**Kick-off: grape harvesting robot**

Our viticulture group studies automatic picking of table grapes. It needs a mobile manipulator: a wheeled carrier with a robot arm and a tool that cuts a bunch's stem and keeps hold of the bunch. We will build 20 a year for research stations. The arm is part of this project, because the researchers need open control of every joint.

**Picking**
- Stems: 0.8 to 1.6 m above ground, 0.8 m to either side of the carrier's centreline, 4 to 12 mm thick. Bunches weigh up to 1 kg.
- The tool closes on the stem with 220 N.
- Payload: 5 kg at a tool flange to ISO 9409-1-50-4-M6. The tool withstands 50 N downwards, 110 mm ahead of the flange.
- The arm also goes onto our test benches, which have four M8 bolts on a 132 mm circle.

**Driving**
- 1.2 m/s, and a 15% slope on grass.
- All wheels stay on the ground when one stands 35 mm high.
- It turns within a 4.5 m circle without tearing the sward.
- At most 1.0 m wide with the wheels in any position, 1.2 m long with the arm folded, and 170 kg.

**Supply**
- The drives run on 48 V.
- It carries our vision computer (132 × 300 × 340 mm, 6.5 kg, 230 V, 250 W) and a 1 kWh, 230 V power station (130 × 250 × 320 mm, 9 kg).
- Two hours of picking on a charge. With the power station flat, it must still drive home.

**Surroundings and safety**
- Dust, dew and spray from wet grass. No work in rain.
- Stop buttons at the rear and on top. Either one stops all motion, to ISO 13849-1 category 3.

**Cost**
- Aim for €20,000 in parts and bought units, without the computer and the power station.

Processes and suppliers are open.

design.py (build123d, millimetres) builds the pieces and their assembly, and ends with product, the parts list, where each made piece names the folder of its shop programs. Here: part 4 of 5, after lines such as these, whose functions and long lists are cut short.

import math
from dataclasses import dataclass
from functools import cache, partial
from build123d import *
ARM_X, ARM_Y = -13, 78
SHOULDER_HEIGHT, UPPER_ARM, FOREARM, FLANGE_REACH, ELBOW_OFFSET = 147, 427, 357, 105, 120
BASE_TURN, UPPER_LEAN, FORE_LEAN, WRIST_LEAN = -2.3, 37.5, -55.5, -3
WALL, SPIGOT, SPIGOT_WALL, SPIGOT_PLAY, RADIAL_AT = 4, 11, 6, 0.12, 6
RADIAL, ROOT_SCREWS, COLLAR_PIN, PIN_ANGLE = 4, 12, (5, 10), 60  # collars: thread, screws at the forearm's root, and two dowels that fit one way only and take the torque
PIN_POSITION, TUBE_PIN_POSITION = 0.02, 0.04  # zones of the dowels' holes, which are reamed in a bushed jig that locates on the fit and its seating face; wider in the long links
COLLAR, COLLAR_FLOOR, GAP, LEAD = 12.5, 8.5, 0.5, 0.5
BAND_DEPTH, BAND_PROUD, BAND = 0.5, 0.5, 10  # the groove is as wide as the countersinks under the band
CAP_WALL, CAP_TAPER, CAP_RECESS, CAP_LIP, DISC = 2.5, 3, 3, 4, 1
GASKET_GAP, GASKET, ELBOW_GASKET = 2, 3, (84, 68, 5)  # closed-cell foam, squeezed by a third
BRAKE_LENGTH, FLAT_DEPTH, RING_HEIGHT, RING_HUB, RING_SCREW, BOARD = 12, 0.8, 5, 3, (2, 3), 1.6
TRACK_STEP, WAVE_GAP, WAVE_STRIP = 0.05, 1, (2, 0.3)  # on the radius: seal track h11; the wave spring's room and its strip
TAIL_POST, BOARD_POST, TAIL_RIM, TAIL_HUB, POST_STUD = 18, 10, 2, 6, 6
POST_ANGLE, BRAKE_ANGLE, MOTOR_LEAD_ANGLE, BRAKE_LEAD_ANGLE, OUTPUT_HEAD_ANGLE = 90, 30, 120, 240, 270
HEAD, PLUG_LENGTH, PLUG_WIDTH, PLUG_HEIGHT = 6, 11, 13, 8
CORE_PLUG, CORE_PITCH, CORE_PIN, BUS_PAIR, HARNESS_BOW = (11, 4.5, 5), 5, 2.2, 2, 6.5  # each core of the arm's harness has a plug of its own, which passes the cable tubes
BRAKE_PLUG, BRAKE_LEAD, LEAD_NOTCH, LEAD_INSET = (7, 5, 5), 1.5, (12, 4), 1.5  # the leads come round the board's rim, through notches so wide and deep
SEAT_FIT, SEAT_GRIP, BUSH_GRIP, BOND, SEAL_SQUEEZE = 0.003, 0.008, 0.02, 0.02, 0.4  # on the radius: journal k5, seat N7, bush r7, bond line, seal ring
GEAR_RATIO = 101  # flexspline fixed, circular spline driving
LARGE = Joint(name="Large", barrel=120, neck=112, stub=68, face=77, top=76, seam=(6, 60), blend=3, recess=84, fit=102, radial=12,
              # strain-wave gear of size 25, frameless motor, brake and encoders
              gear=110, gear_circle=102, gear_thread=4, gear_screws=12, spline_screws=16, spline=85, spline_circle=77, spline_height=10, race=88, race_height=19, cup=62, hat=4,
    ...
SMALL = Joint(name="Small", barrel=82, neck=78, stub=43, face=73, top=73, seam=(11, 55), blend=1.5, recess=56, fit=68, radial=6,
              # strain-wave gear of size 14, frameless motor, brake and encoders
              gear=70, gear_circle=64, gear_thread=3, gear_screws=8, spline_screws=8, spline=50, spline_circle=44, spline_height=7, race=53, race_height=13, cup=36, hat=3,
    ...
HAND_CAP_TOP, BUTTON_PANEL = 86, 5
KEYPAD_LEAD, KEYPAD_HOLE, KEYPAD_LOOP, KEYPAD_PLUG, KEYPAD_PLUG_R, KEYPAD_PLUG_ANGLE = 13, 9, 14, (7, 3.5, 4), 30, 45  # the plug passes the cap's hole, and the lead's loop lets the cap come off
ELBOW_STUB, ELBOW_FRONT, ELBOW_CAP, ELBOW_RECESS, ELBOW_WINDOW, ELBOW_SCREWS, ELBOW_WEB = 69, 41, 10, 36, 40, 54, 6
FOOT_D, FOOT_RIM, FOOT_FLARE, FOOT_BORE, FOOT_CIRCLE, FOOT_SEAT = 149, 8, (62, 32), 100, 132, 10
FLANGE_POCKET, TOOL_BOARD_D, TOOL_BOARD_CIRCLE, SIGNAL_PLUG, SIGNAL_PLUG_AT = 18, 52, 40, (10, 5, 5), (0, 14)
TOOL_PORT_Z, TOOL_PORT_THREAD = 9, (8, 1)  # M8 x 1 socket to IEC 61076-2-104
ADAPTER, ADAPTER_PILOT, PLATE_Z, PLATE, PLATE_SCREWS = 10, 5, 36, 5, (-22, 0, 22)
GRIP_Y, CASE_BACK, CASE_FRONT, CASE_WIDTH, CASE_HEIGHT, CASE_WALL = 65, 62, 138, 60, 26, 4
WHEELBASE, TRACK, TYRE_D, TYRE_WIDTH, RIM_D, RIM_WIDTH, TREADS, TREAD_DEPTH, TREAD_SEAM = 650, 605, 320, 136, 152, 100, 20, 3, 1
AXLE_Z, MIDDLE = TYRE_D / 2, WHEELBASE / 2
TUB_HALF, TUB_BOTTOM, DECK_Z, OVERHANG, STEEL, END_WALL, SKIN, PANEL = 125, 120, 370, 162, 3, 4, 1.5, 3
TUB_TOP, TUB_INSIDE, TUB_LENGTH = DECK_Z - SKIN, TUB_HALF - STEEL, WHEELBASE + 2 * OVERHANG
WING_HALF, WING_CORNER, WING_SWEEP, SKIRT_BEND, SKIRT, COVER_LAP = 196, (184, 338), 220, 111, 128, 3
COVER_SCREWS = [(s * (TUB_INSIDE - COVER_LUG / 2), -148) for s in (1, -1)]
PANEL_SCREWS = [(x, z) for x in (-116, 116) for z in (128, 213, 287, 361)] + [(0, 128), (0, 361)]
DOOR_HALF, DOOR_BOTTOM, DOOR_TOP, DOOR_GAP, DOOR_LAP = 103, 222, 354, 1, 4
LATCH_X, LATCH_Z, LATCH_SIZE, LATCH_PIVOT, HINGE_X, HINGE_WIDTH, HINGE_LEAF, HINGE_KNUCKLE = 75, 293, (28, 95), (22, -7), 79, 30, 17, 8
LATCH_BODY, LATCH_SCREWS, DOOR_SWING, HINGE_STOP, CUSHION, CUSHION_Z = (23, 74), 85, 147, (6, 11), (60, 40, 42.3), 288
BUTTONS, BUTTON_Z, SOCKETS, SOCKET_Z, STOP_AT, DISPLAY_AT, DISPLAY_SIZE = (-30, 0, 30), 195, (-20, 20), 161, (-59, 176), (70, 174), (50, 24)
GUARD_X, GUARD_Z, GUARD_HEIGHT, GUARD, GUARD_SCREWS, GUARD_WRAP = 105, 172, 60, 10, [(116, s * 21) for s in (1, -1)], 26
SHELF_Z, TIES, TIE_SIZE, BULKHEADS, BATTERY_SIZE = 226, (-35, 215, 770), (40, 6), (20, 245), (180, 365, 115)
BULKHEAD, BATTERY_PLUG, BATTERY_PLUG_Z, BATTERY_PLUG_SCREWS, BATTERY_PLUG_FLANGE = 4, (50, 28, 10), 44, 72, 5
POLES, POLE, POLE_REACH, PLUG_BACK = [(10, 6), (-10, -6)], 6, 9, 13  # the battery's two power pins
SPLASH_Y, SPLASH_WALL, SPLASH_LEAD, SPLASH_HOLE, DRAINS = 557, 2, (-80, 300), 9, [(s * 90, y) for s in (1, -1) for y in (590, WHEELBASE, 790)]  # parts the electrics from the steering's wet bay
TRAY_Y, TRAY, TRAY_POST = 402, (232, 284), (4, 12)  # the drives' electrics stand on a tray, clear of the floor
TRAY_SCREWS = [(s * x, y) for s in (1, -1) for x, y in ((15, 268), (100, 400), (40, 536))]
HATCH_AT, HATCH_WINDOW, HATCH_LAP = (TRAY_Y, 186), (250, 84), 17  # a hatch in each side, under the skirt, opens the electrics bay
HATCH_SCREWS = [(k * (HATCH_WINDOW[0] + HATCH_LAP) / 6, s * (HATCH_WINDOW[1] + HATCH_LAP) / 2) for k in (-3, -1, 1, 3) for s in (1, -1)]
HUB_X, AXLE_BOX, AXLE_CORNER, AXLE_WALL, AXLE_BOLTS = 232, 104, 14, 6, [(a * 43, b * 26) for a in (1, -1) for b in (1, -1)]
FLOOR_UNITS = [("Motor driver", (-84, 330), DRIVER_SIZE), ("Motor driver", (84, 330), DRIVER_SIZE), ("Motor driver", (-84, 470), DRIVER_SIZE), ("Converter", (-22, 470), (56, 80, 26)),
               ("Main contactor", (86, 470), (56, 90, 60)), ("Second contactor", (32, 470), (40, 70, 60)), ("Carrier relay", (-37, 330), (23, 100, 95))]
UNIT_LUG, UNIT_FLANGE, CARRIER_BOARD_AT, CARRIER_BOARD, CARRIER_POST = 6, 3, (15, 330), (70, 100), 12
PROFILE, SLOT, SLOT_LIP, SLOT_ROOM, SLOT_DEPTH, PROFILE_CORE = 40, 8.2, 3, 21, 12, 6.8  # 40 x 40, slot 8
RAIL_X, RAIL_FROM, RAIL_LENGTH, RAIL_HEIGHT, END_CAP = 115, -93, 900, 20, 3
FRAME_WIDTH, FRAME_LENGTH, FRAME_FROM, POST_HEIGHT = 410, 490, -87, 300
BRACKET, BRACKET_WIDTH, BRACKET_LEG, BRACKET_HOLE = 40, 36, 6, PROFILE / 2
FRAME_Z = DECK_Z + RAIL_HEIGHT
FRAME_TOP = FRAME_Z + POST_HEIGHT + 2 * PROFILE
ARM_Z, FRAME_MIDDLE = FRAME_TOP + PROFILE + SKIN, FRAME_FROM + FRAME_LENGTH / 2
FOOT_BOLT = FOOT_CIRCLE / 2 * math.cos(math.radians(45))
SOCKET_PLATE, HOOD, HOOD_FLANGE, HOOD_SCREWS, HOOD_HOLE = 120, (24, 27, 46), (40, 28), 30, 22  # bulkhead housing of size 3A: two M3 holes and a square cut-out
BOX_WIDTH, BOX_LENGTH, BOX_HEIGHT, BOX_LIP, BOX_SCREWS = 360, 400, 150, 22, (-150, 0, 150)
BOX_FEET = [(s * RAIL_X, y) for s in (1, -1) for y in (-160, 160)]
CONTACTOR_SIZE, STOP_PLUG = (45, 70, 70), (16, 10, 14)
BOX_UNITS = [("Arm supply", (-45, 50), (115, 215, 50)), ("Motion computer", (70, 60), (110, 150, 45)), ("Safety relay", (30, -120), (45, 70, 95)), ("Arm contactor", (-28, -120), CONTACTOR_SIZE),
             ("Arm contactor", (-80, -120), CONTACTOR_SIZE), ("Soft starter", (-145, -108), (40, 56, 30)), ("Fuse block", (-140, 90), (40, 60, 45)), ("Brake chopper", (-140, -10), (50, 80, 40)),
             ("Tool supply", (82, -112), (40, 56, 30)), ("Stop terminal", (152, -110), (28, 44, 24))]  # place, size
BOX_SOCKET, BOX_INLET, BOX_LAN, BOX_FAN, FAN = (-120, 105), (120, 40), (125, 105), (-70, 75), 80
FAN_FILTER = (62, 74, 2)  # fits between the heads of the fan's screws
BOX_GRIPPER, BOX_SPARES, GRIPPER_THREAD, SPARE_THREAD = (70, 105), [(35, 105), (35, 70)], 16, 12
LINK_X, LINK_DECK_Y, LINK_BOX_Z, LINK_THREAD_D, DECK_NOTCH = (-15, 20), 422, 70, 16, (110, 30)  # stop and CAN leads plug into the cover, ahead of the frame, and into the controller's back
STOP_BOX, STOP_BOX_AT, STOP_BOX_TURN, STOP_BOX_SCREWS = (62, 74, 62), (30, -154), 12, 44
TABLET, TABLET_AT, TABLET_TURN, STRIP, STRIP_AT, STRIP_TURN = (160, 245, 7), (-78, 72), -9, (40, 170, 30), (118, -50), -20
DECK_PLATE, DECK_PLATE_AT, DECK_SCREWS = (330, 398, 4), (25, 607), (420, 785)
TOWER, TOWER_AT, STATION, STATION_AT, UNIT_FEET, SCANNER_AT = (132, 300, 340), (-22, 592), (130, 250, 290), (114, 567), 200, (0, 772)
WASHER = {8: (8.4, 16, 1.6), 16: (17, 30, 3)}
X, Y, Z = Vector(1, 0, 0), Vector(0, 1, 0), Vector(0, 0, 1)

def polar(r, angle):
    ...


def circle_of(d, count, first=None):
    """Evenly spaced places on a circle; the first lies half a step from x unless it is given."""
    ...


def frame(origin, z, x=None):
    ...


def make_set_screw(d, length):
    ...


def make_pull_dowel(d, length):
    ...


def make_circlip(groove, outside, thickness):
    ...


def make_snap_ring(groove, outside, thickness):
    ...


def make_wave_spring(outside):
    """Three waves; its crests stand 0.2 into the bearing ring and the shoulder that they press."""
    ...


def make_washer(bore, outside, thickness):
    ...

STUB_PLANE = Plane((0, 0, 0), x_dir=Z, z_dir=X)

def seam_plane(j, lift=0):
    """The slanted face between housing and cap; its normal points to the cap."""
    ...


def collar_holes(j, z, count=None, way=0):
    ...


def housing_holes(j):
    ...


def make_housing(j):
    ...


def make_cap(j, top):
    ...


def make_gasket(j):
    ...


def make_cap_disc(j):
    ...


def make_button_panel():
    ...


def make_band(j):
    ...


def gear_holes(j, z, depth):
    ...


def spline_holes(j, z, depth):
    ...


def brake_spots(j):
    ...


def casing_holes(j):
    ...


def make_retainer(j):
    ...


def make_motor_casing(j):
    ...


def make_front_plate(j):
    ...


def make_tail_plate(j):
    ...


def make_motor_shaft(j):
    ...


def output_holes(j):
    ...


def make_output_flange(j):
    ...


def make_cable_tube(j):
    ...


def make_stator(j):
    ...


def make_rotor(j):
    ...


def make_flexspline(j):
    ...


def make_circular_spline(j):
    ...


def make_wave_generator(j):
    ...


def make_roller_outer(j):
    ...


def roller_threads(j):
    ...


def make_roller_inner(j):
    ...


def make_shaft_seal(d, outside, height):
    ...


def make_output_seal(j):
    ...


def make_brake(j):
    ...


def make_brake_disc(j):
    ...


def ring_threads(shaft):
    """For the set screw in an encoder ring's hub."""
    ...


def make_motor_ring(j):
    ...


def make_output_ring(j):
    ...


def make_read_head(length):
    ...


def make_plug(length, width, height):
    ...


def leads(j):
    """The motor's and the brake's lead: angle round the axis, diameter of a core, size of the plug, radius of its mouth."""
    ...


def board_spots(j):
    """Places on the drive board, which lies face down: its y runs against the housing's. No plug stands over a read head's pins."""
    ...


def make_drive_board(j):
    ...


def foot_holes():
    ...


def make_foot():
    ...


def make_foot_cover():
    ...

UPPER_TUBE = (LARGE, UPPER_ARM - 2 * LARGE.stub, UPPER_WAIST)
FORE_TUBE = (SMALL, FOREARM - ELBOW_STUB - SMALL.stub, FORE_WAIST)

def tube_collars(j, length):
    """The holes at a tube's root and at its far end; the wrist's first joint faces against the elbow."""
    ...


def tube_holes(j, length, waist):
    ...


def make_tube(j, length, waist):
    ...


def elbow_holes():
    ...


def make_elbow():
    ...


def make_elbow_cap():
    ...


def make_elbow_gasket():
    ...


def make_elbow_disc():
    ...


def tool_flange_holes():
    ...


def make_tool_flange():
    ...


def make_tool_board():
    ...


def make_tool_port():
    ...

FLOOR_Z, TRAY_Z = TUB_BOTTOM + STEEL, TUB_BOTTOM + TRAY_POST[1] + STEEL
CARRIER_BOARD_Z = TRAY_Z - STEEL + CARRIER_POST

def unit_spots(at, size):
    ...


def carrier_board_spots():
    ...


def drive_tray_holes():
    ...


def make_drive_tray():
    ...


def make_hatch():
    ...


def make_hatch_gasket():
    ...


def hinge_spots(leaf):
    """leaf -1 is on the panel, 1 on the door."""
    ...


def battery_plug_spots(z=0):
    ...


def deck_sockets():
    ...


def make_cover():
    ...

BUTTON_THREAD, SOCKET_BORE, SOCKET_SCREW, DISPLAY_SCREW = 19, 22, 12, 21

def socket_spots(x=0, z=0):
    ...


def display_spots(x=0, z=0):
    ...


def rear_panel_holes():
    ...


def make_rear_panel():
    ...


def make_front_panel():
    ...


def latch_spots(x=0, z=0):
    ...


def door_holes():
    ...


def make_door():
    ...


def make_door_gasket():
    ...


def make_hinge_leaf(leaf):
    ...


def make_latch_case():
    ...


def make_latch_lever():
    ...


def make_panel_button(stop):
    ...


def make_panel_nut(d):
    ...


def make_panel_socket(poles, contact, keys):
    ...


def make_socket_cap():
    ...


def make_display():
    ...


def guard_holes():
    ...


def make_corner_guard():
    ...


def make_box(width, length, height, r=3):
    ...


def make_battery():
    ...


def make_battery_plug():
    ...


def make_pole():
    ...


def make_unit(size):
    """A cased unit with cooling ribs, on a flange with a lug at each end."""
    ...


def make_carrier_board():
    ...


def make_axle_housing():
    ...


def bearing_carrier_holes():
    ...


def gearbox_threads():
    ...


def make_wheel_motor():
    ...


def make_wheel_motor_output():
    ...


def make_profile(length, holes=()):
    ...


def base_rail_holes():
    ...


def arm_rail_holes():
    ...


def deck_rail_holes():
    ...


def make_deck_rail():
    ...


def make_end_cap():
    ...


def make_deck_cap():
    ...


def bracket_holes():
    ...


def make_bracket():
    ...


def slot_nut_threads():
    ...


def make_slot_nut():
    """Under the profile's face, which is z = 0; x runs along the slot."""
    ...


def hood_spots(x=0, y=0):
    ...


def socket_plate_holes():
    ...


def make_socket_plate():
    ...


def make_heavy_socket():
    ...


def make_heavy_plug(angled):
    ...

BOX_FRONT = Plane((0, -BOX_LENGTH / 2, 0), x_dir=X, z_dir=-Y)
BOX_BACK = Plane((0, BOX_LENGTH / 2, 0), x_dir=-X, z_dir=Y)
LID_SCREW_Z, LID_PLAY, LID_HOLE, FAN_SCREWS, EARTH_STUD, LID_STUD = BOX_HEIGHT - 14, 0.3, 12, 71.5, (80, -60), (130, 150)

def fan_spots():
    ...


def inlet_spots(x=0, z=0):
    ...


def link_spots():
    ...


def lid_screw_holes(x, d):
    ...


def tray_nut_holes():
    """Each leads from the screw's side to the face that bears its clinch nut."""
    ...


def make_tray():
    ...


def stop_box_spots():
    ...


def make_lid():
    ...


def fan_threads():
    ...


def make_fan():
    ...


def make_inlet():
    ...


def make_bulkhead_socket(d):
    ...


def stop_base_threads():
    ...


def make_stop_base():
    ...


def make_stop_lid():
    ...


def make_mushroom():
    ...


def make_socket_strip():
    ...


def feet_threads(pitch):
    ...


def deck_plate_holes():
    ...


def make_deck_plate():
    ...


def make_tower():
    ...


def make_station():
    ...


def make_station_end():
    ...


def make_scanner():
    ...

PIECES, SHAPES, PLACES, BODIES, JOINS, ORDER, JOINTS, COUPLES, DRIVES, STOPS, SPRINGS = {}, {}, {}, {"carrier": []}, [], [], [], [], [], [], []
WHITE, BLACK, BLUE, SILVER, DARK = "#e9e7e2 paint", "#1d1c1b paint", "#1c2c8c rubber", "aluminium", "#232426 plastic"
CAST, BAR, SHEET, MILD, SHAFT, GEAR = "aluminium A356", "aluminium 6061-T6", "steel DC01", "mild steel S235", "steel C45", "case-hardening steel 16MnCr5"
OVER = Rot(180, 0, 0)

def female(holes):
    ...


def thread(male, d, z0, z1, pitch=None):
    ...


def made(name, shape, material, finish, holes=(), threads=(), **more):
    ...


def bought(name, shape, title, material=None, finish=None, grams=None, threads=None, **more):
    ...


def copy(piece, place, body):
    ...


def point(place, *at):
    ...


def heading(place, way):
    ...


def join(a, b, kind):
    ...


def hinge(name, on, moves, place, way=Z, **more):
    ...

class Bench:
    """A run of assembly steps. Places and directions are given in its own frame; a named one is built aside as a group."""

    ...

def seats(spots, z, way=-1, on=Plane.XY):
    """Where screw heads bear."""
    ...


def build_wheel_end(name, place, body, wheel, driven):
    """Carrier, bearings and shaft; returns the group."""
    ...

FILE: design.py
def build_rear_axle(shop):
    title, ends = "wheel gear motor, brushless 48 V 400 W, planetary gearbox 30:1, encoder and power-off brake", []
    for s, side in ((1, "right"), (-1, "left")):
        place, wheel = frame((s * HUB_X, 0, AXLE_Z), X * s, Y), f"rear {side} wheel"
        end, on = build_wheel_end(f"rear {side} end", place, "carrier", wheel, True), shop.at(place)
        motor = end.put([end.copy(bought("Wheel motor", make_wheel_motor, title, "aluminium A380", "#2b2d30 paint", 3300, female(gearbox_threads()))),
                         end.copy(bought("Wheel motor output", make_wheel_motor_output, title, SHAFT, "steel", 190), body=wheel)], -Z, 50)
        end.screws("ISO4762", 5, 16, bearing_carrier_holes()[:4])
        end.fit(made("Axle housing", make_axle_housing, "aluminium 6063-T6", "#1d1c1b anodised aluminium"), Pos(0, 0, TUB_HALF - HUB_X), -Z, 220)  # both ends are bedded in flange sealant
        on.take(end, Z, 130)
        on.screws("ISO4762", 6, 130, bearing_carrier_holes()[4:], 140)
        hinge(wheel, "carrier", wheel, Pos(place.position), -X)
        DRIVES.append({"joint": wheel, "by": motor, "rated": 34, "peak": 80, "speed": 540, "brake": True})
        ends.append((place, wheel))
    return ends


UNITS = {"Motor driver": ("brushless motor driver 48 V 25 A, CAN, with brake output", 330, DARK), "Converter": ("DC converter 48 V to 24 V 120 W, with remote on input", 220, SILVER),
         "Main contactor": ("power distributor: contactor 48 V 100 A with 24 V coil and mirror contact, three 25 A electronic fuses with precharge behind it, and 15 A, 5 A and 1 A on an input of their own", 480, DARK),
         "Second contactor": ("contactor 48 V 100 A with 24 V coil and mirror contact", 260, "#8d9094 plastic"),
         "Carrier relay": ("two-channel safety relay 24 V, cross-fault detection, four enabling contacts, signal output, monitored reset with feedback loop", 200, "#e3b505 plastic"),
         "Soft starter": ("inrush limiter 48 V 40 A: a 10 ohm precharge resistor, bridged after 0.2 s", 90, SILVER),
         "Arm supply": ("power supply 230 V to 48 V 1000 W", 1600, SILVER), "Fuse block": ("fuse block 58 V with a 20 A and a 3 A fuse", 60, DARK),
         "Brake chopper": ("brake chopper 52 V 20 A with its 50 W resistor and 2200 uF", 240, SILVER), "Tool supply": ("DC converter 48 V to 24 V 100 W, fused input, limited to 4 A", 120, SILVER),
         "Motion computer": ("arm motion computer 48 V 25 W with CAN, RS485 and Ethernet", 850, DARK), "Safety relay": ("two-channel safety relay 48 V, cross-fault detection, three enabling contacts, monitored reset with feedback loop", 260, "#e3b505 plastic"),
         "Arm contactor": ("force-guided contactor 48 V 40 A with mirror contact", 320, "#8d9094 plastic"),
         "Stop terminal": ("terminal block, 8 poles, with a keyed 4-pole socket and its plug", 30, "#8d9094 plastic")}


def fit_unit(bench, name, at, size, z):
    title, grams, finish = UNITS[name]
    parts = [bench.copy(bought(name, partial(make_unit, size), title, "aluminium 6063-T6", finish, grams), Pos(*at, z))]
    if name == "Stop terminal":
        parts.append(bench.copy(bought("Stop plug", partial(make_plug, *STOP_PLUG), title, "PA6-GF30 V0", "#f1eee4 plastic", 4), Pos(*terminal(at, size, z, -1, 0))))
    bench.put(parts, Z, 160)
    bench.screws("ISO7380", 3, 6, seats(unit_spots(at, size), z + UNIT_FLANGE))


PLUGS = {"Harness plug": ((PLUG_LENGTH, PLUG_WIDTH, PLUG_HEIGHT), "keyed header with its plug, 4 poles, 3 mm pitch, 5 A"), "Panel plug": ((PLUG_LENGTH, PLUG_WIDTH, PLUG_HEIGHT), "keyed header with its plug, 6 poles, 3 mm pitch, 5 A"),
         "Power plug": (CORE_PLUG, "insulated 3.5 mm round contact with its board mate, one pole, 30 A"), "Bus plug": (CORE_PLUG, "keyed header with its plug, 2 poles, 1.25 mm pitch, 1 A"),
         "Large motor plug": (LARGE.motor_plug, "keyed header with its plug, 3 round contacts, 15 A, side entry"), "Small motor plug": (SMALL.motor_plug, "keyed header with its plug, 3 poles, 2.5 mm pitch, 6 A, side entry"),
         "Brake plug": (BRAKE_PLUG, "keyed header with its plug, 2 poles, 2 mm pitch, 2 A, side entry"), "Signal plug": (SIGNAL_PLUG, "keyed header with its plug, 6 poles, 2 A, top entry"),
         "Keypad plug": (KEYPAD_PLUG, "keyed header with its plug, 4 poles, 1.25 mm pitch, 1 A, top entry")}


def fit_plug(bench, name, place, board, way):
    size, title = PLUGS[name]
    join(bench.fit(bought(name, partial(make_plug, *size), title, "PA6-GF30 V0", "#f1eee4 plastic"), place, way, 15), board, "solder")


def fit_core_plugs(bench, at, board):
    """One end of the arm's harness: +48 V on a socket, the bus, and the return on a pin, so that they can't be swapped."""
    for k, name in enumerate(("Power plug", "Bus plug", "Power plug"), -1):
        fit_plug(bench, name, Pos(at[0], at[1] + k * CORE_PITCH, BOARD), board, Z)


def build_carrier_electrics(shop):
    """Drivers, contactors, safety relay and board ride on a tray, which is wired from above while the tub is open and the battery out."""
    tray = Bench("drive tray")
    plate = tray.fit(made("Drive tray", make_drive_tray, MILD, BLACK, drive_tray_holes()), Pos(0, 0, TRAY_Z - STEEL))
    tray.clinch_posts(3, CARRIER_POST, [Pos(*at, TRAY_Z - STEEL) for at in carrier_board_spots()], plate)
    for name, at, size in FLOOR_UNITS:
        fit_unit(tray, name, at, size, TRAY_Z)
    card = Bench("carrier board", Pos(*CARRIER_BOARD_AT, CARRIER_BOARD_Z))
    board = card.fit(made("Carrier board", make_carrier_board, "FR4", "green plastic"))
    for at, poles in CARRIER_PLUGS.values():
        fit_plug(card, "Panel plug" if poles > 4 else "Harness plug", Pos(*at, BOARD) * Rot(0, 0, 90), board, Z)
    tray.take(card, Z, 40)
    tray.screws("ISO7380", 3, 6, seats(carrier_board_spots(), CARRIER_BOARD_Z + BOARD))
    shop.take(tray, Z, 250)
    shop.screws("ISO7380", TRAY_POST[0], 10, seats(TRAY_SCREWS, TRAY_Z))


def build_door(rear):
    door = Bench("door", REAR_END, "door")
    leaf = door.fit(made("Battery door", make_door, SHEET, BLACK, door_holes()))
    cushion = bought("Battery cushion", partial(make_box, *CUSHION), "self-adhesive EPDM foam block 60 x 40 x 60", "foam", "black rubber", 20)  # it keeps the battery on its plug; drawn as squeezed by 30%
    join(door.fit(cushion, Pos(0, CUSHION_Z, -CUSHION[2]), -Z, 20), leaf, "glue")
    seal = bought("Door gasket", make_door_gasket, "self-adhesive EPDM foam frame, 200 x 126 outside, 186 x 112 inside, 3.5 thick", "foam", "black rubber")
    join(door.fit(seal, Location(), -Z, 10), leaf, "glue")
    rear.take(door, Z, 70)
    for s, side in ((1, "right"), (-1, "left")):
        latch, title, tilt = rear.at(Pos(s * LATCH_X, LATCH_Z), "door"), "flush lever latch 28 x 95 with over-centre spring", 13
        pair = [latch.copy(bought("Latch case", make_latch_case, title, "PA6-GF30", DARK, 12)), latch.copy(bought("Latch lever", make_latch_lever, title, "zinc", BLACK, 40), body=f"{side} latch")]
        latch.put(pair, Vector(0, *polar(1, 180 - tilt)), 66, turn={"at": list(point(latch.place, 0, LATCH_SIZE[1] / 2, PANEL)), "axis": [-1, 0, 0], "angle": tilt})
        latch.screws("ISO10642", 3, 6, seats(latch_spots(), PANEL + 2))
        hinge(f"{side} latch", "door", f"{side} latch", latch.place * Pos(0, *LATCH_PIVOT), -X, range=[0, 65], holds_by=pair)
    for s in (1, -1):
        place, title = Pos(s * HINGE_X, DOOR_BOTTOM, PANEL), f"surface torque hinge 30 x 34, 0.35 N m, with a stop at {DOOR_SWING} degrees"
        leaves = rear.put([rear.copy(bought("Hinge fixed leaf", partial(make_hinge_leaf, -1), title, "zinc", BLACK, 14), place),
                           rear.copy(bought("Hinge door leaf", partial(make_hinge_leaf, 1), title, "zinc", BLACK, 11), place, "door")], Z, 20)
    rear.screws("ISO7380", 3, 10, seats(hinge_spots(-1), PANEL + 3))
    rear.at(Location(), "door").screws("ISO7380", 3, 6, seats(hinge_spots(1), PANEL + 3))
    hinge("door", "carrier", "door", REAR_END * Pos(0, DOOR_BOTTOM, PANEL + HINGE_KNUCKLE / 2 + 0.2), X, range=[0, DOOR_SWING], after={"right latch": 65, "left latch": 65}, holds_by=leaves)
    STOPS.append({"joint": "door", "at": DOOR_SWING, "between": leaves})


def panel_nuts(bench, spots, z, d=BUTTON_THREAD, path=None):
    piece = bought("Panel nut" + f" M{d}" * (d != BUTTON_THREAD), partial(make_panel_nut, d), f"panel nut M{d} x 1", "brass C360", "nickel", threads=thread(False, d, 0, 3, 1))
    nuts = [bench.copy(piece, Pos(x, y, z - 3)) for x, y in spots]
    return bench.put(nuts, path=path) if path else bench.put(nuts, -Z, 35)


def build_ends(shop, shelf):
    stop, title = shop.at(frame((0, BULKHEADS[1] + BULKHEAD, SHELF_Z + BATTERY_PLUG_Z), Y, -X)), "floating blind-mate battery plug 48 V 60 A"
    plug, pole = bought("Battery plug", make_battery_plug, title, "PBT-GF30 V0", DARK, 55), bought("Battery contact", make_pole, title, "copper", "tin", 9)
    stop.put([stop.copy(plug), *(stop.copy(pole, Pos(-x, z)) for x, z in POLES)], Z, 35)
    stop.screws("ISO7380", 3, 8, seats(battery_plug_spots(), BATTERY_PLUG_FLANGE))
    rear, front, panel, stem = shop.at(REAR_END), shop.at(FRONT_END), Bench("rear panel", REAR_END), thread(True, BUTTON_THREAD, 0, -14, 1)
    panel.fit(made("Rear panel", make_rear_panel, SHEET, BLACK, rear_panel_holes()))
    for name, kind, places in (("Power button", "latching", BUTTONS[:1]), ("Panel button", "momentary", BUTTONS[1:])):
        piece = bought(name, partial(make_panel_button, False), f"{kind} metal push button 19 mm, 48 V 3 A", "stainless steel 304", "stainless steel", 28, stem)
        panel.each(piece, [Pos(x, BUTTON_Z, PANEL) for x in places], Z, 40)
    panel.fit(bought("Rear stop button", partial(make_panel_button, True), "emergency stop button 19 mm, two break contacts, 48 V 3 A", "PC", "#b3201b plastic", 35, stem), Pos(*STOP_AT, PANEL), Z, 40)
    panel_nuts(panel, [(x, BUTTON_Z) for x in BUTTONS] + [STOP_AT], 0)
    for x, (socket, cap, insert, rating) in zip(SOCKETS, (("Charging socket", "Charging socket cap", (2, 3, 1), "2 poles, one key, 60 V 25 A"), ("Panel socket", "Socket cap", (4, 1.5, 3), "4 poles, three keys, 24 V 5 A"))):
        title, place = f"flanged round socket 20 mm with dust cap, {rating}", Pos(x, SOCKET_Z, PANEL)
        panel.put([panel.copy(bought(socket, partial(make_panel_socket, *insert), title, "zinc", "nickel", 45), place), panel.copy(bought(cap, make_socket_cap, title, "rubber EPDM", "#45484b rubber", 6), place)], Z, 30)
        panel.screws("ISO7380", 3, 8, seats(socket_spots(x, SOCKET_Z), PANEL + 4), 30)
    panel.fit(bought("Voltage display", make_display, "panel voltmeter 60 V", "ABS", DARK, 14), Pos(*DISPLAY_AT, PANEL), Z, 25)
    panel.screws("ISO7380", 3, 6, seats(display_spots(*DISPLAY_AT), PANEL + 1.5))
    rear.take(panel, Z, 45)
    front.fit(made("Front panel", make_front_panel, "aluminium 5052-H32", BLACK), Location(), Z, 20)
    for end in (rear, front):
        end.screws("ISO7380", 4, 8, seats(PANEL_SCREWS, PANEL), plated=True)
        for place in (Location(), Pos(0, GUARD_Z) * Rot(0, 0, 180) * Pos(0, -GUARD_Z)):
            guard = end.at(place * Pos(0, GUARD_Z))
            guard.fit(made("Corner guard", make_corner_guard, "PA12", DARK), Location(), Z, 40)
            guard.screws("ISO7380", 4, 12, guard_holes()[:2])
            guard.screws("ISO4762", 5, 16, guard_holes()[2:], plated=True)
    battery = shop.fit(bought("Battery", make_battery, "lithium battery 48 V 25 Ah with protection board, thermistor, 60 A fuse, handle and blind-mate socket", "aluminium 5052-H32", "#2f5f9e paint", 10500),
                       Pos(0, BULKHEADS[1] - BATTERY_SIZE[1], SHELF_Z), -Y, 430)
    join(battery, shelf, "rests")
    build_door(rear)


def slot_nuts(bench, places, middle, along, length):
    """Slides nuts into a profile from its nearer end, the innermost first."""
    bought("Slot nut", make_slot_nut, "T-slot nut M8 for slot 8", MILD, "zinc steel", threads=female(slot_nut_threads()))
    for place in sorted(places, key=lambda p: abs((p.position - middle).dot(along))):
        offset = (place.position - middle).dot(along)
        bench.fit("Slot nut", place, along * math.copysign(1, offset), round(length / 2 - abs(offset) + 15))


def fit_link_sockets(bench, spots, path=None):
    """The two ends of the stop and CAN leads; their tails and plugs pass the holes."""
    d = LINK_THREAD_D
    for (name, kind), at in zip((("Stop socket", "A-coded, 8 poles"), ("Bus socket", "B-coded, 4 poles")), spots):
        bench.fit(bought(name, partial(make_bulkhead_socket, d), f"sealed M12 panel socket with push-pull plug and tails, {kind}, 60 V 2 A", "PA6", DARK, threads=thread(True, d, 0, -20, 1)), Pos(*at), Z, 30)
    panel_nuts(bench, spots, -SKIN, d, path)


def fit_hatches(shop):
    """With the cover on, a hand reaches the deck sockets' nuts, every plug and every unit of the tray through the hatches."""
    for s, side in ((1, "right"), (-1, "left")):
        hatch = Bench(f"{side} hatch", frame((s * TUB_HALF, *HATCH_AT), X * s, Y))
        plate = hatch.fit(made("Hatch", make_hatch, "aluminium 5052-H32", BLACK), Pos(0, 0, GASKET_GAP))
        join(hatch.fit(made("Hatch gasket", make_hatch_gasket, "foam", "black rubber"), Pos(0, 0, GASKET_GAP - GASKET), -Z, 10), plate, "glue")
        shop.take(hatch, X * s, 60)
        shop.at(hatch.place).screws("ISO7380", 4, 8, seats(HATCH_SCREWS, GASKET_GAP + PANEL), plated=True)


def build_deck(shop):
    shop.fit(made("Cover", make_cover, "aluminium 5052-H32", "#eef0ee paint"), Pos(0, MIDDLE, TUB_TOP), Y, 1020)
    shop.screws("ISO7380", 4, 8, seats(COVER_SCREWS, DECK_Z), plated=True)
    fit_link_sockets(shop.at(Pos(0, 0, DECK_Z)), deck_sockets(), [[0, 0, HATCH_AT[1] + HATCH_WINDOW[1] / 2 - 10 - DECK_Z], [2 * WING_HALF, 0, 0]])  # the nuts come through the right hatch
    fit_hatches(shop)
    for s, side in ((1, "right"), (-1, "left")):
        rail, middle = Bench(f"{side} deck rail"), Vector(s * RAIL_X, RAIL_FROM + RAIL_LENGTH / 2, DECK_Z)
        place = frame(middle, -Y, X)
        name = rail.fit(made("Deck rail", make_deck_rail, "aluminium 6063-T6", SILVER), place)
        slot_nuts(rail, [frame((s * RAIL_X, y, FRAME_Z), Z, Y) for y in (*FRAME_ENDS, *DECK_SCREWS)], middle, Y, RAIL_LENGTH)
        for way in (Y, -Y):
            join(rail.fit(bought("Deck rail cap", make_deck_cap, "end cap for 40 x 20 profile, with ribbed plugs", "PA6", "#4a4d52 plastic"), frame(middle + way * RAIL_LENGTH / 2 + Z * RAIL_HEIGHT / 2, way, X), way, 15), name, "press")
        shop.take(rail, Z, 30)
        shop.at(place).screws("ISO7380", 6, 16, deck_rail_holes()[:3], 35)
    deck = Bench("deck load", Pos(0, 0, FRAME_Z + DECK_PLATE[2]))
    deck.fit(made("Deck plate", make_deck_plate, "aluminium 5052-H32", SILVER), Pos(0, 0, -DECK_PLATE[2]))
    deck.fit(bought("Vision computer", make_tower, "vision computer with GPU, 230 V 250 W", SHEET, "#aeb2b3 paint", 6500, female(feet_threads(UNIT_FEET))), Pos(*TOWER_AT), Z, 20)
    title = "portable power station 1 kWh, 230 V 1500 W, with protection and thermistor"
    deck.put([deck.copy(bought("Power station", make_station, title, "ABS V0", "#17171a plastic", 8500, female(feet_threads(UNIT_FEET))), Pos(*STATION_AT)),
              deck.copy(bought("Power station end", make_station_end, title, "ABS V0", "#d9731a plastic", 500), Pos(*STATION_AT))], Z, 20)
    deck.fit(bought("Laser scanner", make_scanner, "2D laser scanner 24 V 4 W", "PC", DARK, 190, female(feet_threads(UNIT_FEET / 5))), Pos(*SCANNER_AT), Z, 20)
    deck.at(Pos(0, 0, -DECK_PLATE[2])).screws("ISO10642", 4, 12, deck_plate_holes())
    shop.take(deck, Z, 30)
    shop.screws("ISO7380", 8, 12, seats([(s * RAIL_X, y) for s in (1, -1) for y in DECK_SCREWS], FRAME_Z + DECK_PLATE[2]))


# ---------------------------------------------------------------- putting it together: frame and controller
REAR_END, FRONT_END = frame((0, -OVERHANG, 0), -Y, X), frame((0, WHEELBASE + OVERHANG, 0), Y, -X)
SPLASH = frame((0, SPLASH_Y + SPLASH_WALL, 0), -Y, X)
FRAME_ENDS = [FRAME_MIDDLE + s * (FRAME_LENGTH - PROFILE) / 2 for s in (-1, 1)]
BOX = Pos(0, FRAME_MIDDLE, FRAME_Z + PROFILE)
HANGING = Pos(ARM_X, ARM_Y, FRAME_TOP) * OVER
CARRIER_PLUGS = {"panel": ((-16, -42), 6), "aux": ((0, -42), 4), "relay": ((-26, -28), 4), "left": ((-16, 42), 4), "inlet": ((0, 42), 4), "right": ((16, 42), 4),
                 "bus link": ((26, 26), 4)}  # place, poles


def fit_heavy_socket(bench, place, angled):
    on, title = bench.at(place), f"heavy-duty connector size 3A, 48 V 25 A and CAN, {'side' if angled else 'top'} entry"
    suffix = "controller" if angled else "arm"
    on.put([on.copy(bought(f"Heavy socket {suffix}", make_heavy_socket, title, "aluminium A380", "#b9bcb8 paint" if angled else "#55585a paint", 60)),
            on.copy(bought(f"Heavy plug {suffix}", partial(make_heavy_plug, angled), title, "aluminium A380", "#b9bcb8 paint" if angled else "#55585a paint", 90))], Z, 20)
    on.screws("ISO7380", 3, 10 if angled else 6, seats(hood_spots(), 3))
    if angled:
        on.lock_nuts(3, [Pos(*at, -SKIN) * OVER for at in hood_spots()], -Z)


def build_controller(shop):
    box = Bench("controller", BOX)
    tray = box.fit(made("Controller tray", make_tray, SHEET, BLACK))
    for way in (X, -X, Y, -Z):
        box.clinch_nuts(3, [h.at + way * SKIN for h in tray_nut_holes() if h.along == way], way, tray)
    box.at(Pos(*EARTH_STUD, SKIN)).earth_stud()
    front, back = box.at(Location(BOX_FRONT)), box.at(Location(BOX_BACK))
    back.fit(bought("Fan", make_fan, "fan 80 x 25, 48 V 3 W", "PBT-GF30", DARK, 85, female(fan_threads())), Pos(-BOX_FAN[0], BOX_FAN[1], -SKIN) * OVER, Y, 120)
    back.screws("ISO7380", 4, 10, seats(fan_spots(), 0))
    fleece = bought("Fan filter", partial(make_box, *FAN_FILTER), "water-repellent filter fleece 62 x 74 with an adhesive rim", "felt", "#303030 rubber")
    for piece in back.each(fleece, [Pos(s * BOX_FAN[0], BOX_FAN[1]) for s in (1, -1)], Z, 10):
        join(piece, tray, "glue")
    front.fit(bought("Mains inlet", make_inlet, "IEC C14 inlet with switch and 6 A fuse, 230 V", "PA6 V0", DARK, 40), Pos(*BOX_INLET), Z, 35)
    front.screws("ISO7380", 3, 6, seats(inlet_spots(*BOX_INLET), 3))
    for name, title, d, spots in (("Network socket", "sealed RJ45 panel socket with plug", BUTTON_THREAD, [BOX_LAN]), ("Gripper socket", "M12 panel socket with plug, A-coded, 5 poles, 24 V 4 A", GRIPPER_THREAD, [BOX_GRIPPER]),
                                  ("Spare socket", "M8 panel socket with plug, 3 poles, 24 V 4 A", SPARE_THREAD, BOX_SPARES)):
        front.each(bought(name, partial(make_bulkhead_socket, d), title, "PA6", DARK, threads=thread(True, d, 0, -20, 1)), [Pos(*at) for at in spots], Z, 30)
        panel_nuts(front, spots, -SKIN, d)
    fit_link_sockets(back, link_spots())
    fit_heavy_socket(front, Pos(*BOX_SOCKET), True)
    for name, at, size in BOX_UNITS:
        fit_unit(box, name, at, size, SKIN)
    shop.take(box, Z, 30)
    shop.at(BOX).screws("ISO7380", 8, 10, seats(BOX_FEET, SKIN), 160)


def close_controller(shop):
    """The lid lifts over its lips and slides out between the posts, with the arm in place."""
    top = Bench("controller lid", BOX * Pos(0, 0, BOX_HEIGHT))
    lid = top.fit(made("Controller lid", make_lid, SHEET, "#eceae6 paint"), Pos(0, 0, -SKIN))
    top.at(frame((*LID_STUD, -SKIN), -Z, -X)).earth_stud()
    top.grommet(LID_HOLE, SKIN, Pos(*STOP_BOX_AT), lid)
    title, place = "emergency stop box, two break contacts, 48 V 3 A", Pos(*STOP_BOX_AT) * Rot(0, 0, STOP_BOX_TURN)
    top.put([top.copy(bought("Stop box base", make_stop_base, title, "ABS", "#3f4245 plastic", 60, female(stop_base_threads())), place),
             top.copy(bought("Stop box lid", make_stop_lid, title, "ABS", "#e3b505 plastic", 45), place), top.copy(bought("Stop mushroom", make_mushroom, title, "PC", "#d8303a plastic", 30), place)], Z, 20)
    top.screws("ISO7380", 4, 8, seats(stop_box_spots(), -SKIN, 1))
    shop.take(top, path=[[0, 0, BOX_LIP + 1], [-FRAME_WIDTH, 0, 0]])
    shop.at(BOX).screws("ISO7380", 3, 6, lid_screw_holes(BOX_WIDTH / 2 + LID_PLAY, 3))
    lying = shop.at(top.place)
    join(lying.fit(bought("Tablet", partial(make_box, *TABLET, 10), "teach tablet 10 inch", "glass", "#2c333d plastic", 480), Pos(*TABLET_AT) * Rot(0, 0, TABLET_TURN), Z, 20), lid, "rests")
    join(lying.fit(bought("Socket strip", make_socket_strip, "three-way socket strip with switch, 230 V 10 A", "ABS V0", "#e4e2d6 plastic", 210), Pos(*STRIP_AT) * Rot(0, 0, STRIP_TURN), Z, 20), lid, "rests")


def build_frame(shop):
    x, inner, low, high = (FRAME_WIDTH - PROFILE) / 2, FRAME_LENGTH - 2 * PROFILE, FRAME_Z + PROFILE / 2, FRAME_TOP - PROFILE / 2
    corners = {"floor": [], "posts": [], "top": [], "arm": []}  # each bracket: its corner, and the ways of its two legs
    for s in (1, -1):
        for y, t in zip(FRAME_ENDS, (1, -1)):
            corners["floor"].append((Vector(s * (RAIL_X + PROFILE / 2), y + t * PROFILE / 2, low), X * s, Y * t))
            corners["posts"].append((Vector(s * (x - PROFILE / 2), y, FRAME_Z + PROFILE), -X * s, Z))
            corners["top"].append((Vector(s * x, y + t * PROFILE / 2, FRAME_TOP - PROFILE), Y * t, -Z))
            corners["arm"].append((Vector(s * x, ARM_Y + t * (FOOT_BOLT + PROFILE / 2), FRAME_TOP), Y * t, Z))
    nuts = [frame(corner + u * BRACKET_HOLE, v, u) for group in corners.values() for corner, a, b in group for u, v in ((a, b), (b, a))]
    nuts += [frame(point(BOX, *at, 0), Z, Y) for at in BOX_FEET]

    def member(name, length, middle, along, way, holes=(), capped=False):
        bench, place = Bench(f"{name} {len(PLACES.get(name, [])) + 1}"), frame(middle, along, Y if along == X else X)
        rail = bench.fit(made(name, partial(make_profile, length, holes), "aluminium 6063-T6", "#d9d4cd anodised aluminium"), place)
        on_face = lambda p: (p.position - heading(p, Z) * PROFILE / 2 - middle).cross(along).length < 0.01 and abs((p.position - middle).dot(along)) < length / 2
        slot_nuts(bench, [frame(p.position, heading(p, Z), along) for p in nuts if on_face(p)], middle, along, length)
        for end in (along, -along) * capped:
            join(bench.fit(bought("End cap", make_end_cap, "end cap for 40 x 40 profile, with barbed plug", "PA6", DARK), frame(middle + end * length / 2, end, X), end, 15), rail, "press")
        shop.take(bench, way, 50)

    def brackets(group):
        for corner, a, b in corners[group]:
            on = shop.at(frame(corner, b, a))
            on.fit(bought("Corner bracket", make_bracket, "die-cast corner bracket 40 x 40, slot 8", "aluminium A380", "#b9bab6 aluminium", 48), Location(), (X + Z).normalized(), 20)
            on.screws("ISO7380", 8, 16, bracket_holes(), 40, X * math.copysign(60, corner.X) if group == "top" else None)

    for y in FRAME_ENDS:
        member("Base rail", FRAME_WIDTH, Vector(0, y, low), X, Z, base_rail_holes())
    feet = [(s * RAIL_X, y) for s in (1, -1) for y in FRAME_ENDS]
    shop.washers(8, [Pos(*at, FRAME_Z + PROFILE) for at in feet], Z)
    shop.screws("ISO7380", 8, 50, seats(feet, FRAME_Z + PROFILE + WASHER[8][2]))
    for s in (1, -1):
        member("Floor rail", inner, Vector(s * RAIL_X, FRAME_MIDDLE, low), Y, Z)
    brackets("floor")
    for s in (1, -1):
        for y in FRAME_ENDS:
            member("Post", POST_HEIGHT, Vector(s * x, y, (low + high) / 2), Z, Z)
    brackets("posts")
    build_controller(shop)
    for s in (1, -1):
        member("Top rail", FRAME_LENGTH, Vector(s * x, FRAME_MIDDLE, high), Y, Z, capped=True)
    brackets("top")
    for t in (1, -1):
        member("Arm rail", FRAME_WIDTH, Vector(0, ARM_Y + t * FOOT_BOLT, high + PROFILE), X, Z, arm_rail_holes())
    brackets("arm")


# ---------------------------------------------------------------- putting it together: arm
def lean(angle):
    return Vector(math.sin(math.radians(angle)), 0, math.cos(math.radians(angle)))


FOOT = Pos(ARM_X, ARM_Y, ARM_Z)
ARM = FOOT * Rot(0, 0, BASE_TURN) * Pos(0, 0, SHOULDER_HEIGHT)
UPPER_PLANE, WRIST_OFFSET = LARGE.stub + LARGE.face, SMALL.stub + SMALL.face
AT_ELBOW = lean(UPPER_LEAN) * UPPER_ARM + Y * (UPPER_PLANE - ELBOW_OFFSET)
AT_WRIST = AT_ELBOW + lean(FORE_LEAN) * FOREARM
AT_HAND = AT_WRIST + (Y + lean(WRIST_LEAN)) * WRIST_OFFSET
HOUSINGS = [ARM * frame((0, 0, 0), -Z, Y), ARM * frame(Y * UPPER_PLANE, -Y, lean(UPPER_LEAN)), ARM * frame(AT_ELBOW + Y * ELBOW_OFFSET, -Y, -lean(UPPER_LEAN)),
            ARM * frame(AT_WRIST, Y, -lean(FORE_LEAN)), ARM * frame(AT_WRIST + Y * WRIST_OFFSET, lean(WRIST_LEAN), -Y), ARM * frame(AT_HAND, lean(WRIST_LEAN - 90), -lean(WRIST_LEAN))]
ELBOW = ARM * frame(AT_ELBOW, -Y, lean(FORE_LEAN))
FLANGE = ARM * frame(AT_HAND + lean(WRIST_LEAN - 90) * SMALL.face, lean(WRIST_LEAN - 90), lean(WRIST_LEAN))
TOOL = ARM * frame(AT_HAND + lean(WRIST_LEAN - 90) * FLANGE_REACH, lean(WRIST_LEAN), lean(WRIST_LEAN - 90))
GRIPPER = TOOL * Pos(0, GRIP_Y, PLATE_Z - CASE_HEIGHT / 2)
# name, size, the body of its housing, the body of its output, what clocks the output, range about the pose
# The ranges are the bare arm's; with the tool's outside cables on, the controller is set to less.
AXES = [("J1", LARGE, "shoulder", "carrier", X, (-360 - BASE_TURN, 360 - BASE_TURN)),
        ("J2", LARGE, "upper arm", "shoulder", heading(HOUSINGS[0], Z), (-360 - UPPER_LEAN, 360 - UPPER_LEAN)),
        ("J3", LARGE, "upper arm", "forearm", heading(ELBOW, X), (-160 + FORE_LEAN - UPPER_LEAN, 160 + FORE_LEAN - UPPER_LEAN)),
        ("J4", SMALL, "forearm", "wrist 1", heading(HOUSINGS[4], Z), (-360 + FORE_LEAN - WRIST_LEAN, 360 + FORE_LEAN - WRIST_LEAN)),
        ("J5", SMALL, "wrist 1", "wrist 2", heading(HOUSINGS[5], Z), (-360 - 90, 360 - 90)),
        ("J6", SMALL, "wrist 2", "hand", heading(FLANGE, X), (-360, 360))]
# Rated torques are the gears' own; these bear 140 and 14 N m on average, and 204 and 36 N m in starting and stopping.
RATINGS = {"Large": dict(gear=25, watts=500, brake=2, rated=87, peak=170, grams=(630, 210, 150, 260, 130, 420, 400, 230, 25), cap="#eceae6 plastic"),
           "Small": dict(gear=14, watts=120, brake=0.4, rated=10, peak=36, grams=(220, 55, 45, 55, 35, 160, 100, 90, 10), cap="#8f918f plastic")}


def output_frame(k):
    return frame(HOUSINGS[k].position, heading(HOUSINGS[k], Z), AXES[k][4])


def fit_seal(bench, name, size, place, way, seat):
    join(bench.fit(bought(name, partial(make_shaft_seal, *size), "radial shaft seal {} x {} x {}".format(*size), "rubber NBR", "black rubber"), place, way, 10), seat, "press")

def fit_ring(bench, name, shape, title, shaft, tip):
    """An encoder ring; the tip of its set screw bears at that radius. The screw takes 0.05 N m and thread locker, which the thin cable tube bears."""
    bench.fit(bought(name, shape, title + ", on a set screw hub", "stainless steel 430", "#3a2f2a plastic", threads=female(ring_threads(shaft))), Location(), -Z, 25)
    size = "M{}x{}".format(*RING_SCREW)
    bench.fit(bought("Set screw " + size, partial(make_set_screw, *RING_SCREW), "ISO4026 " + size), frame((tip + RING_SCREW[1], 0, RING_HUB / 2), X), X, 10)


def build_motor(name, j, place, body):
    """Casing, frameless motor, shaft, brake and motor encoder. The rear bearing locates the shaft both ways: its outer ring between shoulder and retainer, its inner ring between shoulder and snap ring."""
    size, rating, spins = j.name + " ", RATINGS[j.name], name + " rotor"
    stator_g, rotor_g, *_, brake_g, disc_g = rating["grams"]
    motor, title = Bench(name + " motor", place, body), f"frameless torque motor {j.stator} mm, 48 V {rating['watts']} W"
    casing = motor.fit(made(size + "motor casing", partial(make_motor_casing, j), BAR, SILVER, casing_holes(j)))
    stator = motor.fit(bought(size + "stator", partial(make_stator, j), title, "copper", "copper", stator_g), Location(), Z, 45)
    rear = motor.bearing(j.bearing, j.rear_bearing, -Z, 20, spins)
    bonded = Bench(name + " shaft", place, spins)  # the rotor is bonded against its collar and cured; a mandrel through the shaft then keeps it off the stator on the way in
    shaft = bonded.fit(made(size + "motor shaft", partial(make_motor_shaft, j), SHAFT, "steel"))
    rotor = bonded.fit(bought(size + "rotor", partial(make_rotor, j), title, MILD, "blackened steel", rotor_g), Location(), -Z, 65)
    motor.take(bonded, Z, 70)
    ring = bought(size + "snap ring", partial(make_snap_ring, *j.snap_ring), f"snap ring without lugs for a {j.bearing[0]} mm shaft, {j.snap_ring[2]} thick", "spring steel", "blackened steel", flexible=True)
    join(motor.fit(ring, Pos(0, 0, j.rear_bearing - j.snap_ring[2]), -Z, 25, spins), shaft, "snap")
    motor.fit(made(size + "bearing retainer", partial(make_retainer, j), "stainless steel 304", "stainless steel"), Pos(0, 0, j.casing_end), -Z, 25)
    front = motor.bearing(j.bearing, j.pilot, Z, 50, spins)
    motor.fit(bought(size + "wave washer", partial(make_wave_spring, j.bearing[1]), f"wave washer for a {j.bearing[1]} mm bearing seat, {j.wave_free} high when free, 23 N at {WAVE_GAP}", "spring steel", "blackened steel", flexible=True),
              Pos(0, 0, j.lip - WAVE_GAP), Z, 45)
    shield = Bench(name + " front plate", place, body)
    plate = shield.fit(made(size + "front plate", partial(make_front_plate, j), BAR, SILVER))
    fit_seal(shield, size + "shaft seal", (j.bearing[0], *j.seal), Pos(0, 0, j.lip + 1.5), Z, plate)
    motor.take(shield, Z, 50)
    title = f"spring-applied disc brake, 48 V 4 W, {rating['brake']} N m"
    motor.put([motor.copy(bought(size + "brake", partial(make_brake, j), title, MILD, "zinc steel", brake_g)),
               motor.copy(bought(size + "brake disc", partial(make_brake_disc, j), title, MILD, "blackened steel", disc_g), body=spins)], -Z, 25)
    motor.screws("ISO7380", 3, 20, seats(brake_spots(j), j.brake_end, 1))
    fit_ring(motor.at(Pos(0, 0, j.shaft_end), spins), size + "motor encoder ring", partial(make_motor_ring, j), f"magnetic encoder ring {j.encoder} mm, incremental", j.journal, j.journal / 2 - FLAT_DEPTH - 0.02)
    motor.standoffs(TAIL_POST, circle_of(j.post_circle, 3, POST_ANGLE), j.casing_end, -Z)
    for a, b, kind in ((rear[0], casing, "press"), (rear[1], shaft, "press"), (front[1], shaft, "press"), (stator, casing, "glue"), (rotor, shaft, "glue")):
        join(a, b, kind)
    return motor, stator, rotor, shaft


def build_joint(k):
    """One joint in its housing, still without its cap; returns the group."""
    (name, j, body, driven, _, span), place, out = AXES[k], HOUSINGS[k], output_frame(k)
    size, rating, spins, posts = j.name + " ", RATINGS[j.name], name + " rotor", circle_of(j.post_circle, 3, POST_ANGLE)
    joint = Bench(name, place, body)
    joint.fit(made(size + "housing", partial(make_housing, j), CAST, WHITE, housing_holes(j)))
    motor, stator, rotor, shaft = build_motor(name, j, place, body)
    joint.take(motor, Z, 120)
    title, (flex_g, spline_g, cam_g, outer_g, inner_g) = f"strain wave reducer, high-torque hat type, size {rating['gear']}, 100:1, with crossed roller bearing and input pilot", rating["grams"][2:7]
    gear = joint.put([joint.copy(bought(size + "flexspline", partial(make_flexspline, j), title, "alloy steel 42CrMo4", "steel", flex_g)),
                      joint.copy(bought(size + "wave generator", partial(make_wave_generator, j), title, "bearing steel 100Cr6", "steel", cam_g), body=spins),
                      joint.copy(bought(size + "crossed roller outer ring", partial(make_roller_outer, j), title, "bearing steel 100Cr6", "blackened steel", outer_g)),
                      copy(bought(size + "crossed roller inner ring", partial(make_roller_inner, j), title, "bearing steel 100Cr6", "steel", inner_g, female(roller_threads(j))), out, driven),
                      copy(bought(size + "circular spline", partial(make_circular_spline, j), title, "ductile iron", "blackened steel", spline_g), out, driven)], Z, 50)
    clip = bought(size + "circlip", partial(make_circlip, *j.circlip), f"circlip DIN 471 {j.nose_seal[0]} x {j.circlip[2]}", "spring steel", "blackened steel", flexible=True)
    join(joint.fit(clip, Pos(0, 0, j.spline_top - 1), Z, 10, spins), shaft, "snap")
    joint.screws("ISO4762", j.gear_thread, 10 * j.gear_thread, gear_holes(j, j.race_top - 1, 0), 60)
    output = Bench(name + " output", out, driven)
    flange = output.fit(made(size + "output flange", partial(make_output_flange, j), "aluminium 7075-T6", "#d9d8d4 anodised aluminium"))
    fit_seal(output, size + "nose seal", j.nose_seal, Pos(0, 0, j.tube_seat) * OVER, -Z, flange)  # keeps the grease out of the hollow shaft
    tube = output.fit(made(size + "cable tube", partial(make_cable_tube, j), BAR, SILVER), Location(), -Z, 20)
    output.fit(bought(size + "output seal", partial(make_output_seal, j), f"rotary seal ring for a {j.bore} mm bore", "rubber NBR", "black rubber"), in_place="opened")  # stretched into its groove
    join(tube, flange, "glue")
    joint.take(output, Z, 130)
    Bench(name, out, driven, joint.steps).screws("ISO4762", j.gear_thread, 5 + 5 * j.gear_thread, spline_holes(j, j.floor, 0), 40)
    tail = Bench(name + " tail", place, body)
    plate = tail.fit(made(size + "tail plate", partial(make_tail_plate, j), BAR, SILVER))
    join(tail.bearing(j.tail_bearing, j.tail - j.tail_bearing[2], Z, 12, driven)[0], plate, "press")  # its inner ring slides onto the tube
    joint.take(tail, -Z, 35)
    joint.standoffs(BOARD_POST, posts, j.tail - TAIL_RIM, -Z)
    fit_ring(joint.at(Pos(0, 0, j.tube_end) * Rot(0, 0, 180), driven), size + "output encoder ring", partial(make_output_ring, j), f"magnetic encoder ring {j.encoder} mm, absolute",
             j.tail_bearing[0], j.tail_bearing[0] / 2 - BOND)
    card, spots = Bench(name + " board", place * Pos(0, 0, j.board) * OVER, body), board_spots(j)
    board = card.fit(made(size + "drive board", partial(make_drive_board, j), "FR4", "green plastic"))
    for plug in ("stub_plug", "tube_plug"):
        fit_core_plugs(card, spots[plug], board)
    for piece, (plug, (angle, *_)) in zip((size + "motor plug", "Brake plug"), leads(j).items()):
        fit_plug(card, piece, Pos(*spots[plug], BOARD) * Rot(0, 0, -angle), board, Z)
    if j is SMALL:  # the three boards are alike; the keypad is plugged into J6's
        fit_plug(card, "Keypad plug", Pos(*polar(KEYPAD_PLUG_R, KEYPAD_PLUG_ANGLE), BOARD) * Rot(0, 0, KEYPAD_PLUG_ANGLE - 90), board, Z)
    for head, length, kind in (("motor", j.brake_end - GAP - j.board, "incremental"), ("output", j.tube_end + RING_HEIGHT - j.board, "absolute")):
        piece = bought(f"{head.capitalize()} read head", partial(make_read_head, length), f"magnetic encoder read head, {kind}, 3.3 V", "PBT-GF30", DARK, 2)
        join(card.fit(piece, Pos(*spots[head + "_head"]) * OVER, -Z, 10), board, "solder")
    joint.take(card, -Z, 40)
    joint.standoffs(j.cap_post, posts, j.board - BOARD, -Z)
    carries_housing = k < 2
    hinge(name, *((driven, body) if carries_housing else (body, driven)), place, -Z if carries_housing else Z, range=[round(v, 1) for v in span])
    hinge(spins, body, spins, place)
    COUPLES.append({"follows": spins, "drive": name, "ratio": GEAR_RATIO, "between": [gear[1], gear[4]], "unit": True})
    DRIVES.append({"joint": name, "by": [stator, rotor], "rated": rating["rated"], "peak": rating["peak"], "speed": 180, "brake": True})
    return joint


def close_joint(arm, k):
    """The cap goes on once the harness is threaded and plugged."""
    name, j, body, *_ = AXES[k]
    joint, size, rating, posts = Bench(arm.name, HOUSINGS[k], body, arm.steps), j.name + " ", RATINGS[j.name], circle_of(j.post_circle, 3, POST_ANGLE)
    joint.fit(made(size + "cap gasket", partial(make_gasket, j), "foam", "#b4b4b2 rubber"), Location(seam_plane(j)), -Z, 80)
    top = HAND_CAP_TOP if name == "J6" else j.top
    cap = joint.fit(made("Hand cap" if name == "J6" else size + "cap", partial(make_cap, j, top), "PA12", rating["cap"]), Location(), -Z, 80)
    joint.screws("ISO10642", 3, j.cap_screw + top - j.top, seats(posts, CAP_RECESS - top, 1))
    disc = (bought("Button panel", make_button_panel, "self-adhesive teach keypad 55 mm, five keys on a resistor ladder and a lamp, 3.3 V, with a four-core lead", "PC", "#2a2c30 plastic", 12) if name == "J6"
            else made(size + "cap disc", partial(make_cap_disc, j), "ABS", rating["cap"]))
    join(joint.fit(disc, Pos(0, 0, CAP_RECESS - top) * OVER, -Z, 10), cap, "glue")  # on tape, which peels to reach the screws


def close_collar(arm, j, place, body, holes, collar):
    """Two dowels clock the spigot, which is set in flange sealant; radial screws hold it, and the band hides both."""
    on, pin = Bench(arm.name, place, body, arm.steps), bought("Collar dowel", partial(make_pull_dowel, *COLLAR_PIN), "pull dowel pin {} m6 x {}, tapped for its puller".format(*COLLAR_PIN), "bearing steel 100Cr6", "steel")
    for hole in holes[-2:]:
        join(on.fit(pin, frame(hole.at, -hole.along), -hole.along, 15), collar, "press")
    on.screws("ISO10642", RADIAL, 10, holes[:-2])
    on.fit(bought(f"{j.name} joint band", partial(make_band, j), f"flat rubber ring {0.95 * j.neck:.0f} x {BAND} x 1", "silicone", BLUE), Pos(0, 0, holes[0].at.Z), in_place="opened")  # drawn as stretched by 4% over the link


def dowel_tolerances():
    """Both dowels of a collar go in, whichever copies meet."""
    links = {"Foot": foot_holes(), "Upper arm": tube_holes(*UPPER_TUBE), "Elbow": elbow_holes(), "Forearm": tube_holes(*FORE_TUBE), "Tool flange": tool_flange_holes()}
    for j in (LARGE, SMALL):
        links.update({f"{j.name} housing": housing_holes(j), f"{j.name} output flange": output_holes(j)})
    zone = lambda name: TUBE_PIN_POSITION if name in ("Upper arm", "Forearm") else PIN_POSITION
    return {name: {"features": [{"at": [round(v, 3) for v in h.at + h.along * h.depth / 2], "d": h.d, "size": "H7", "position": zone(name)} for h in holes if h.ream and h.d == COLLAR_PIN[0]]}
            for name, holes in links.items()}


def build_tool_flange():
    hand = Bench("tool flange", FLANGE, "hand")
    hand.fit(made("Tool flange", make_tool_flange, BAR, "#c4c4c2 anodised aluminium", tool_flange_holes()))
    (d, pitch), title = TOOL_PORT_THREAD, "M8 panel socket with 50 mm leads, M8 x 1 stem, 6 poles, 24 V 1 A"  # its crimped cores pass the hole, and are then latched into their plug
    hand.fit(bought("Tool port", make_tool_port, title, "brass C360", "nickel", 8, thread(True, d, 0, -10, pitch)), frame((0, SMALL.neck / 2, TOOL_PORT_Z), Y, X), Y, 20)
    posts, z = circle_of(TOOL_BOARD_CIRCLE, 3, 0), FLANGE_POCKET - BOARD_POST
    hand.standoffs(BOARD_POST, posts, FLANGE_POCKET, -Z)
    card = Bench("tool board", FLANGE * Pos(0, 0, z) * OVER, "hand")
    board = card.fit(made("Tool board", make_tool_board, "FR4", "green plastic"))
    fit_core_plugs(card, (0, 0), board)
    fit_plug(card, "Signal plug", Pos(SIGNAL_PLUG_AT[0], -SIGNAL_PLUG_AT[1], BOARD), board, Z)
    hand.take(card, -Z, 30)
    hand.screws("ISO7380", 3, 6, seats(posts, z - BOARD, 1), 25)
    return hand


def build_foot(shop):
    foot = Bench("foot cover", FOOT)
    foot.grommet(HOOD_HOLE, SKIN, Location(), foot.fit(made("Foot cover", make_foot_cover, SHEET, WHITE), Pos(0, 0, -SKIN)))
    shop.take(foot, Z, 10)
    shop.fit(made("Foot", make_foot, CAST, WHITE, foot_holes()), FOOT, Z, 30)  # bedded in flange sealant
    bolts, below = circle_of(FOOT_CIRCLE, 4), Bench("arm socket", HANGING)
    shop.at(FOOT).screws("ISO4762", 8, 70, seats(bolts, FOOT_SEAT), 80)
    plate = below.fit(made("Socket plate", make_socket_plate, MILD, "zinc steel", socket_plate_holes()))
    collar = bought("Foot sleeve", partial(make_washer, HOOD_HOLE + 3, 40, PROFILE), "EPDM foam tube 40 x 25, cut 56 long", "foam", "black rubber", 6)  # drawn as squeezed between the plates
    join(below.fit(collar, Pos(0, 0, -PROFILE), -Z, 10), plate, "glue")
    fit_heavy_socket(below, Pos(0, 0, STEEL), False)
    shop.take(below, -Z, 60)
    shop.at(HANGING).washers(8, [Pos(*at, STEEL) for at in bolts], Z)
    shop.at(HANGING).lock_nuts(8, [Pos(*at, STEEL + WASHER[8][2]) for at in bolts], Z)


def build_arm(arm):
    along = lambda k, way: heading(HOUSINGS[k], way)

    def collar(k):
        _, j, _, driven, *_ = AXES[k]
        close_collar(arm, j, output_frame(k), driven, collar_holes(j, j.face - RADIAL_AT), f"{j.name} output flange-{k % 3 + 1}")

    def tube(name, sizes, start, body, k):
        j, length, _ = sizes
        link, (root, far) = arm.fit(made(name, partial(make_tube, *sizes), CAST, WHITE), start, heading(start, Z), 25, body), tube_collars(j, length)
        close_collar(arm, j, start, body, root, link)
        arm.take(build_joint(k), -along(k, X), 25)
        close_collar(arm, j, start, body, far, link)

    for k in (0, 1):
        arm.take(build_joint(k), -along(k, Z), 25)
        collar(k)
    tube("Upper arm", UPPER_TUBE, HOUSINGS[1] * Location(STUB_PLANE.offset(LARGE.stub)), "upper arm", 2)
    elbow = Bench("arm", ELBOW, "forearm", arm.steps)
    elbow.fit(made("Elbow", make_elbow, CAST, WHITE, elbow_holes()), Location(), Z, 25)
    collar(2)
    tube("Forearm", FORE_TUBE, ELBOW * Location(STUB_PLANE.offset(ELBOW_STUB)), "forearm", 3)
    floor = ELBOW_FRONT + ELBOW_CAP - CAP_RECESS - 1
    gasket = elbow.fit(made("Elbow gasket", make_elbow_gasket, "foam", "#b4b4b2 rubber"), Pos(0, 0, ELBOW_FRONT), Z, 15)
    join(gasket, "Elbow-1", "glue")
    cap = elbow.fit(made("Elbow cap", make_elbow_cap, "PA12", RATINGS["Large"]["cap"]), Pos(0, 0, ELBOW_FRONT), Z, 15)
    elbow.screws("ISO10642", 3, 12, seats(circle_of(ELBOW_SCREWS, 3), floor))
    join(elbow.fit(made("Elbow cap disc", make_elbow_disc, "ABS", "#deded8 plastic"), Pos(0, 0, floor), Z, 10), cap, "glue")
    for k in (4, 5):
        arm.take(build_joint(k), -along(k, X), 25)
        collar(k - 1)
    arm.take(build_tool_flange(), along(5, Z), 25)
    collar(5)
    for k in range(len(AXES)):
        close_joint(arm, k)
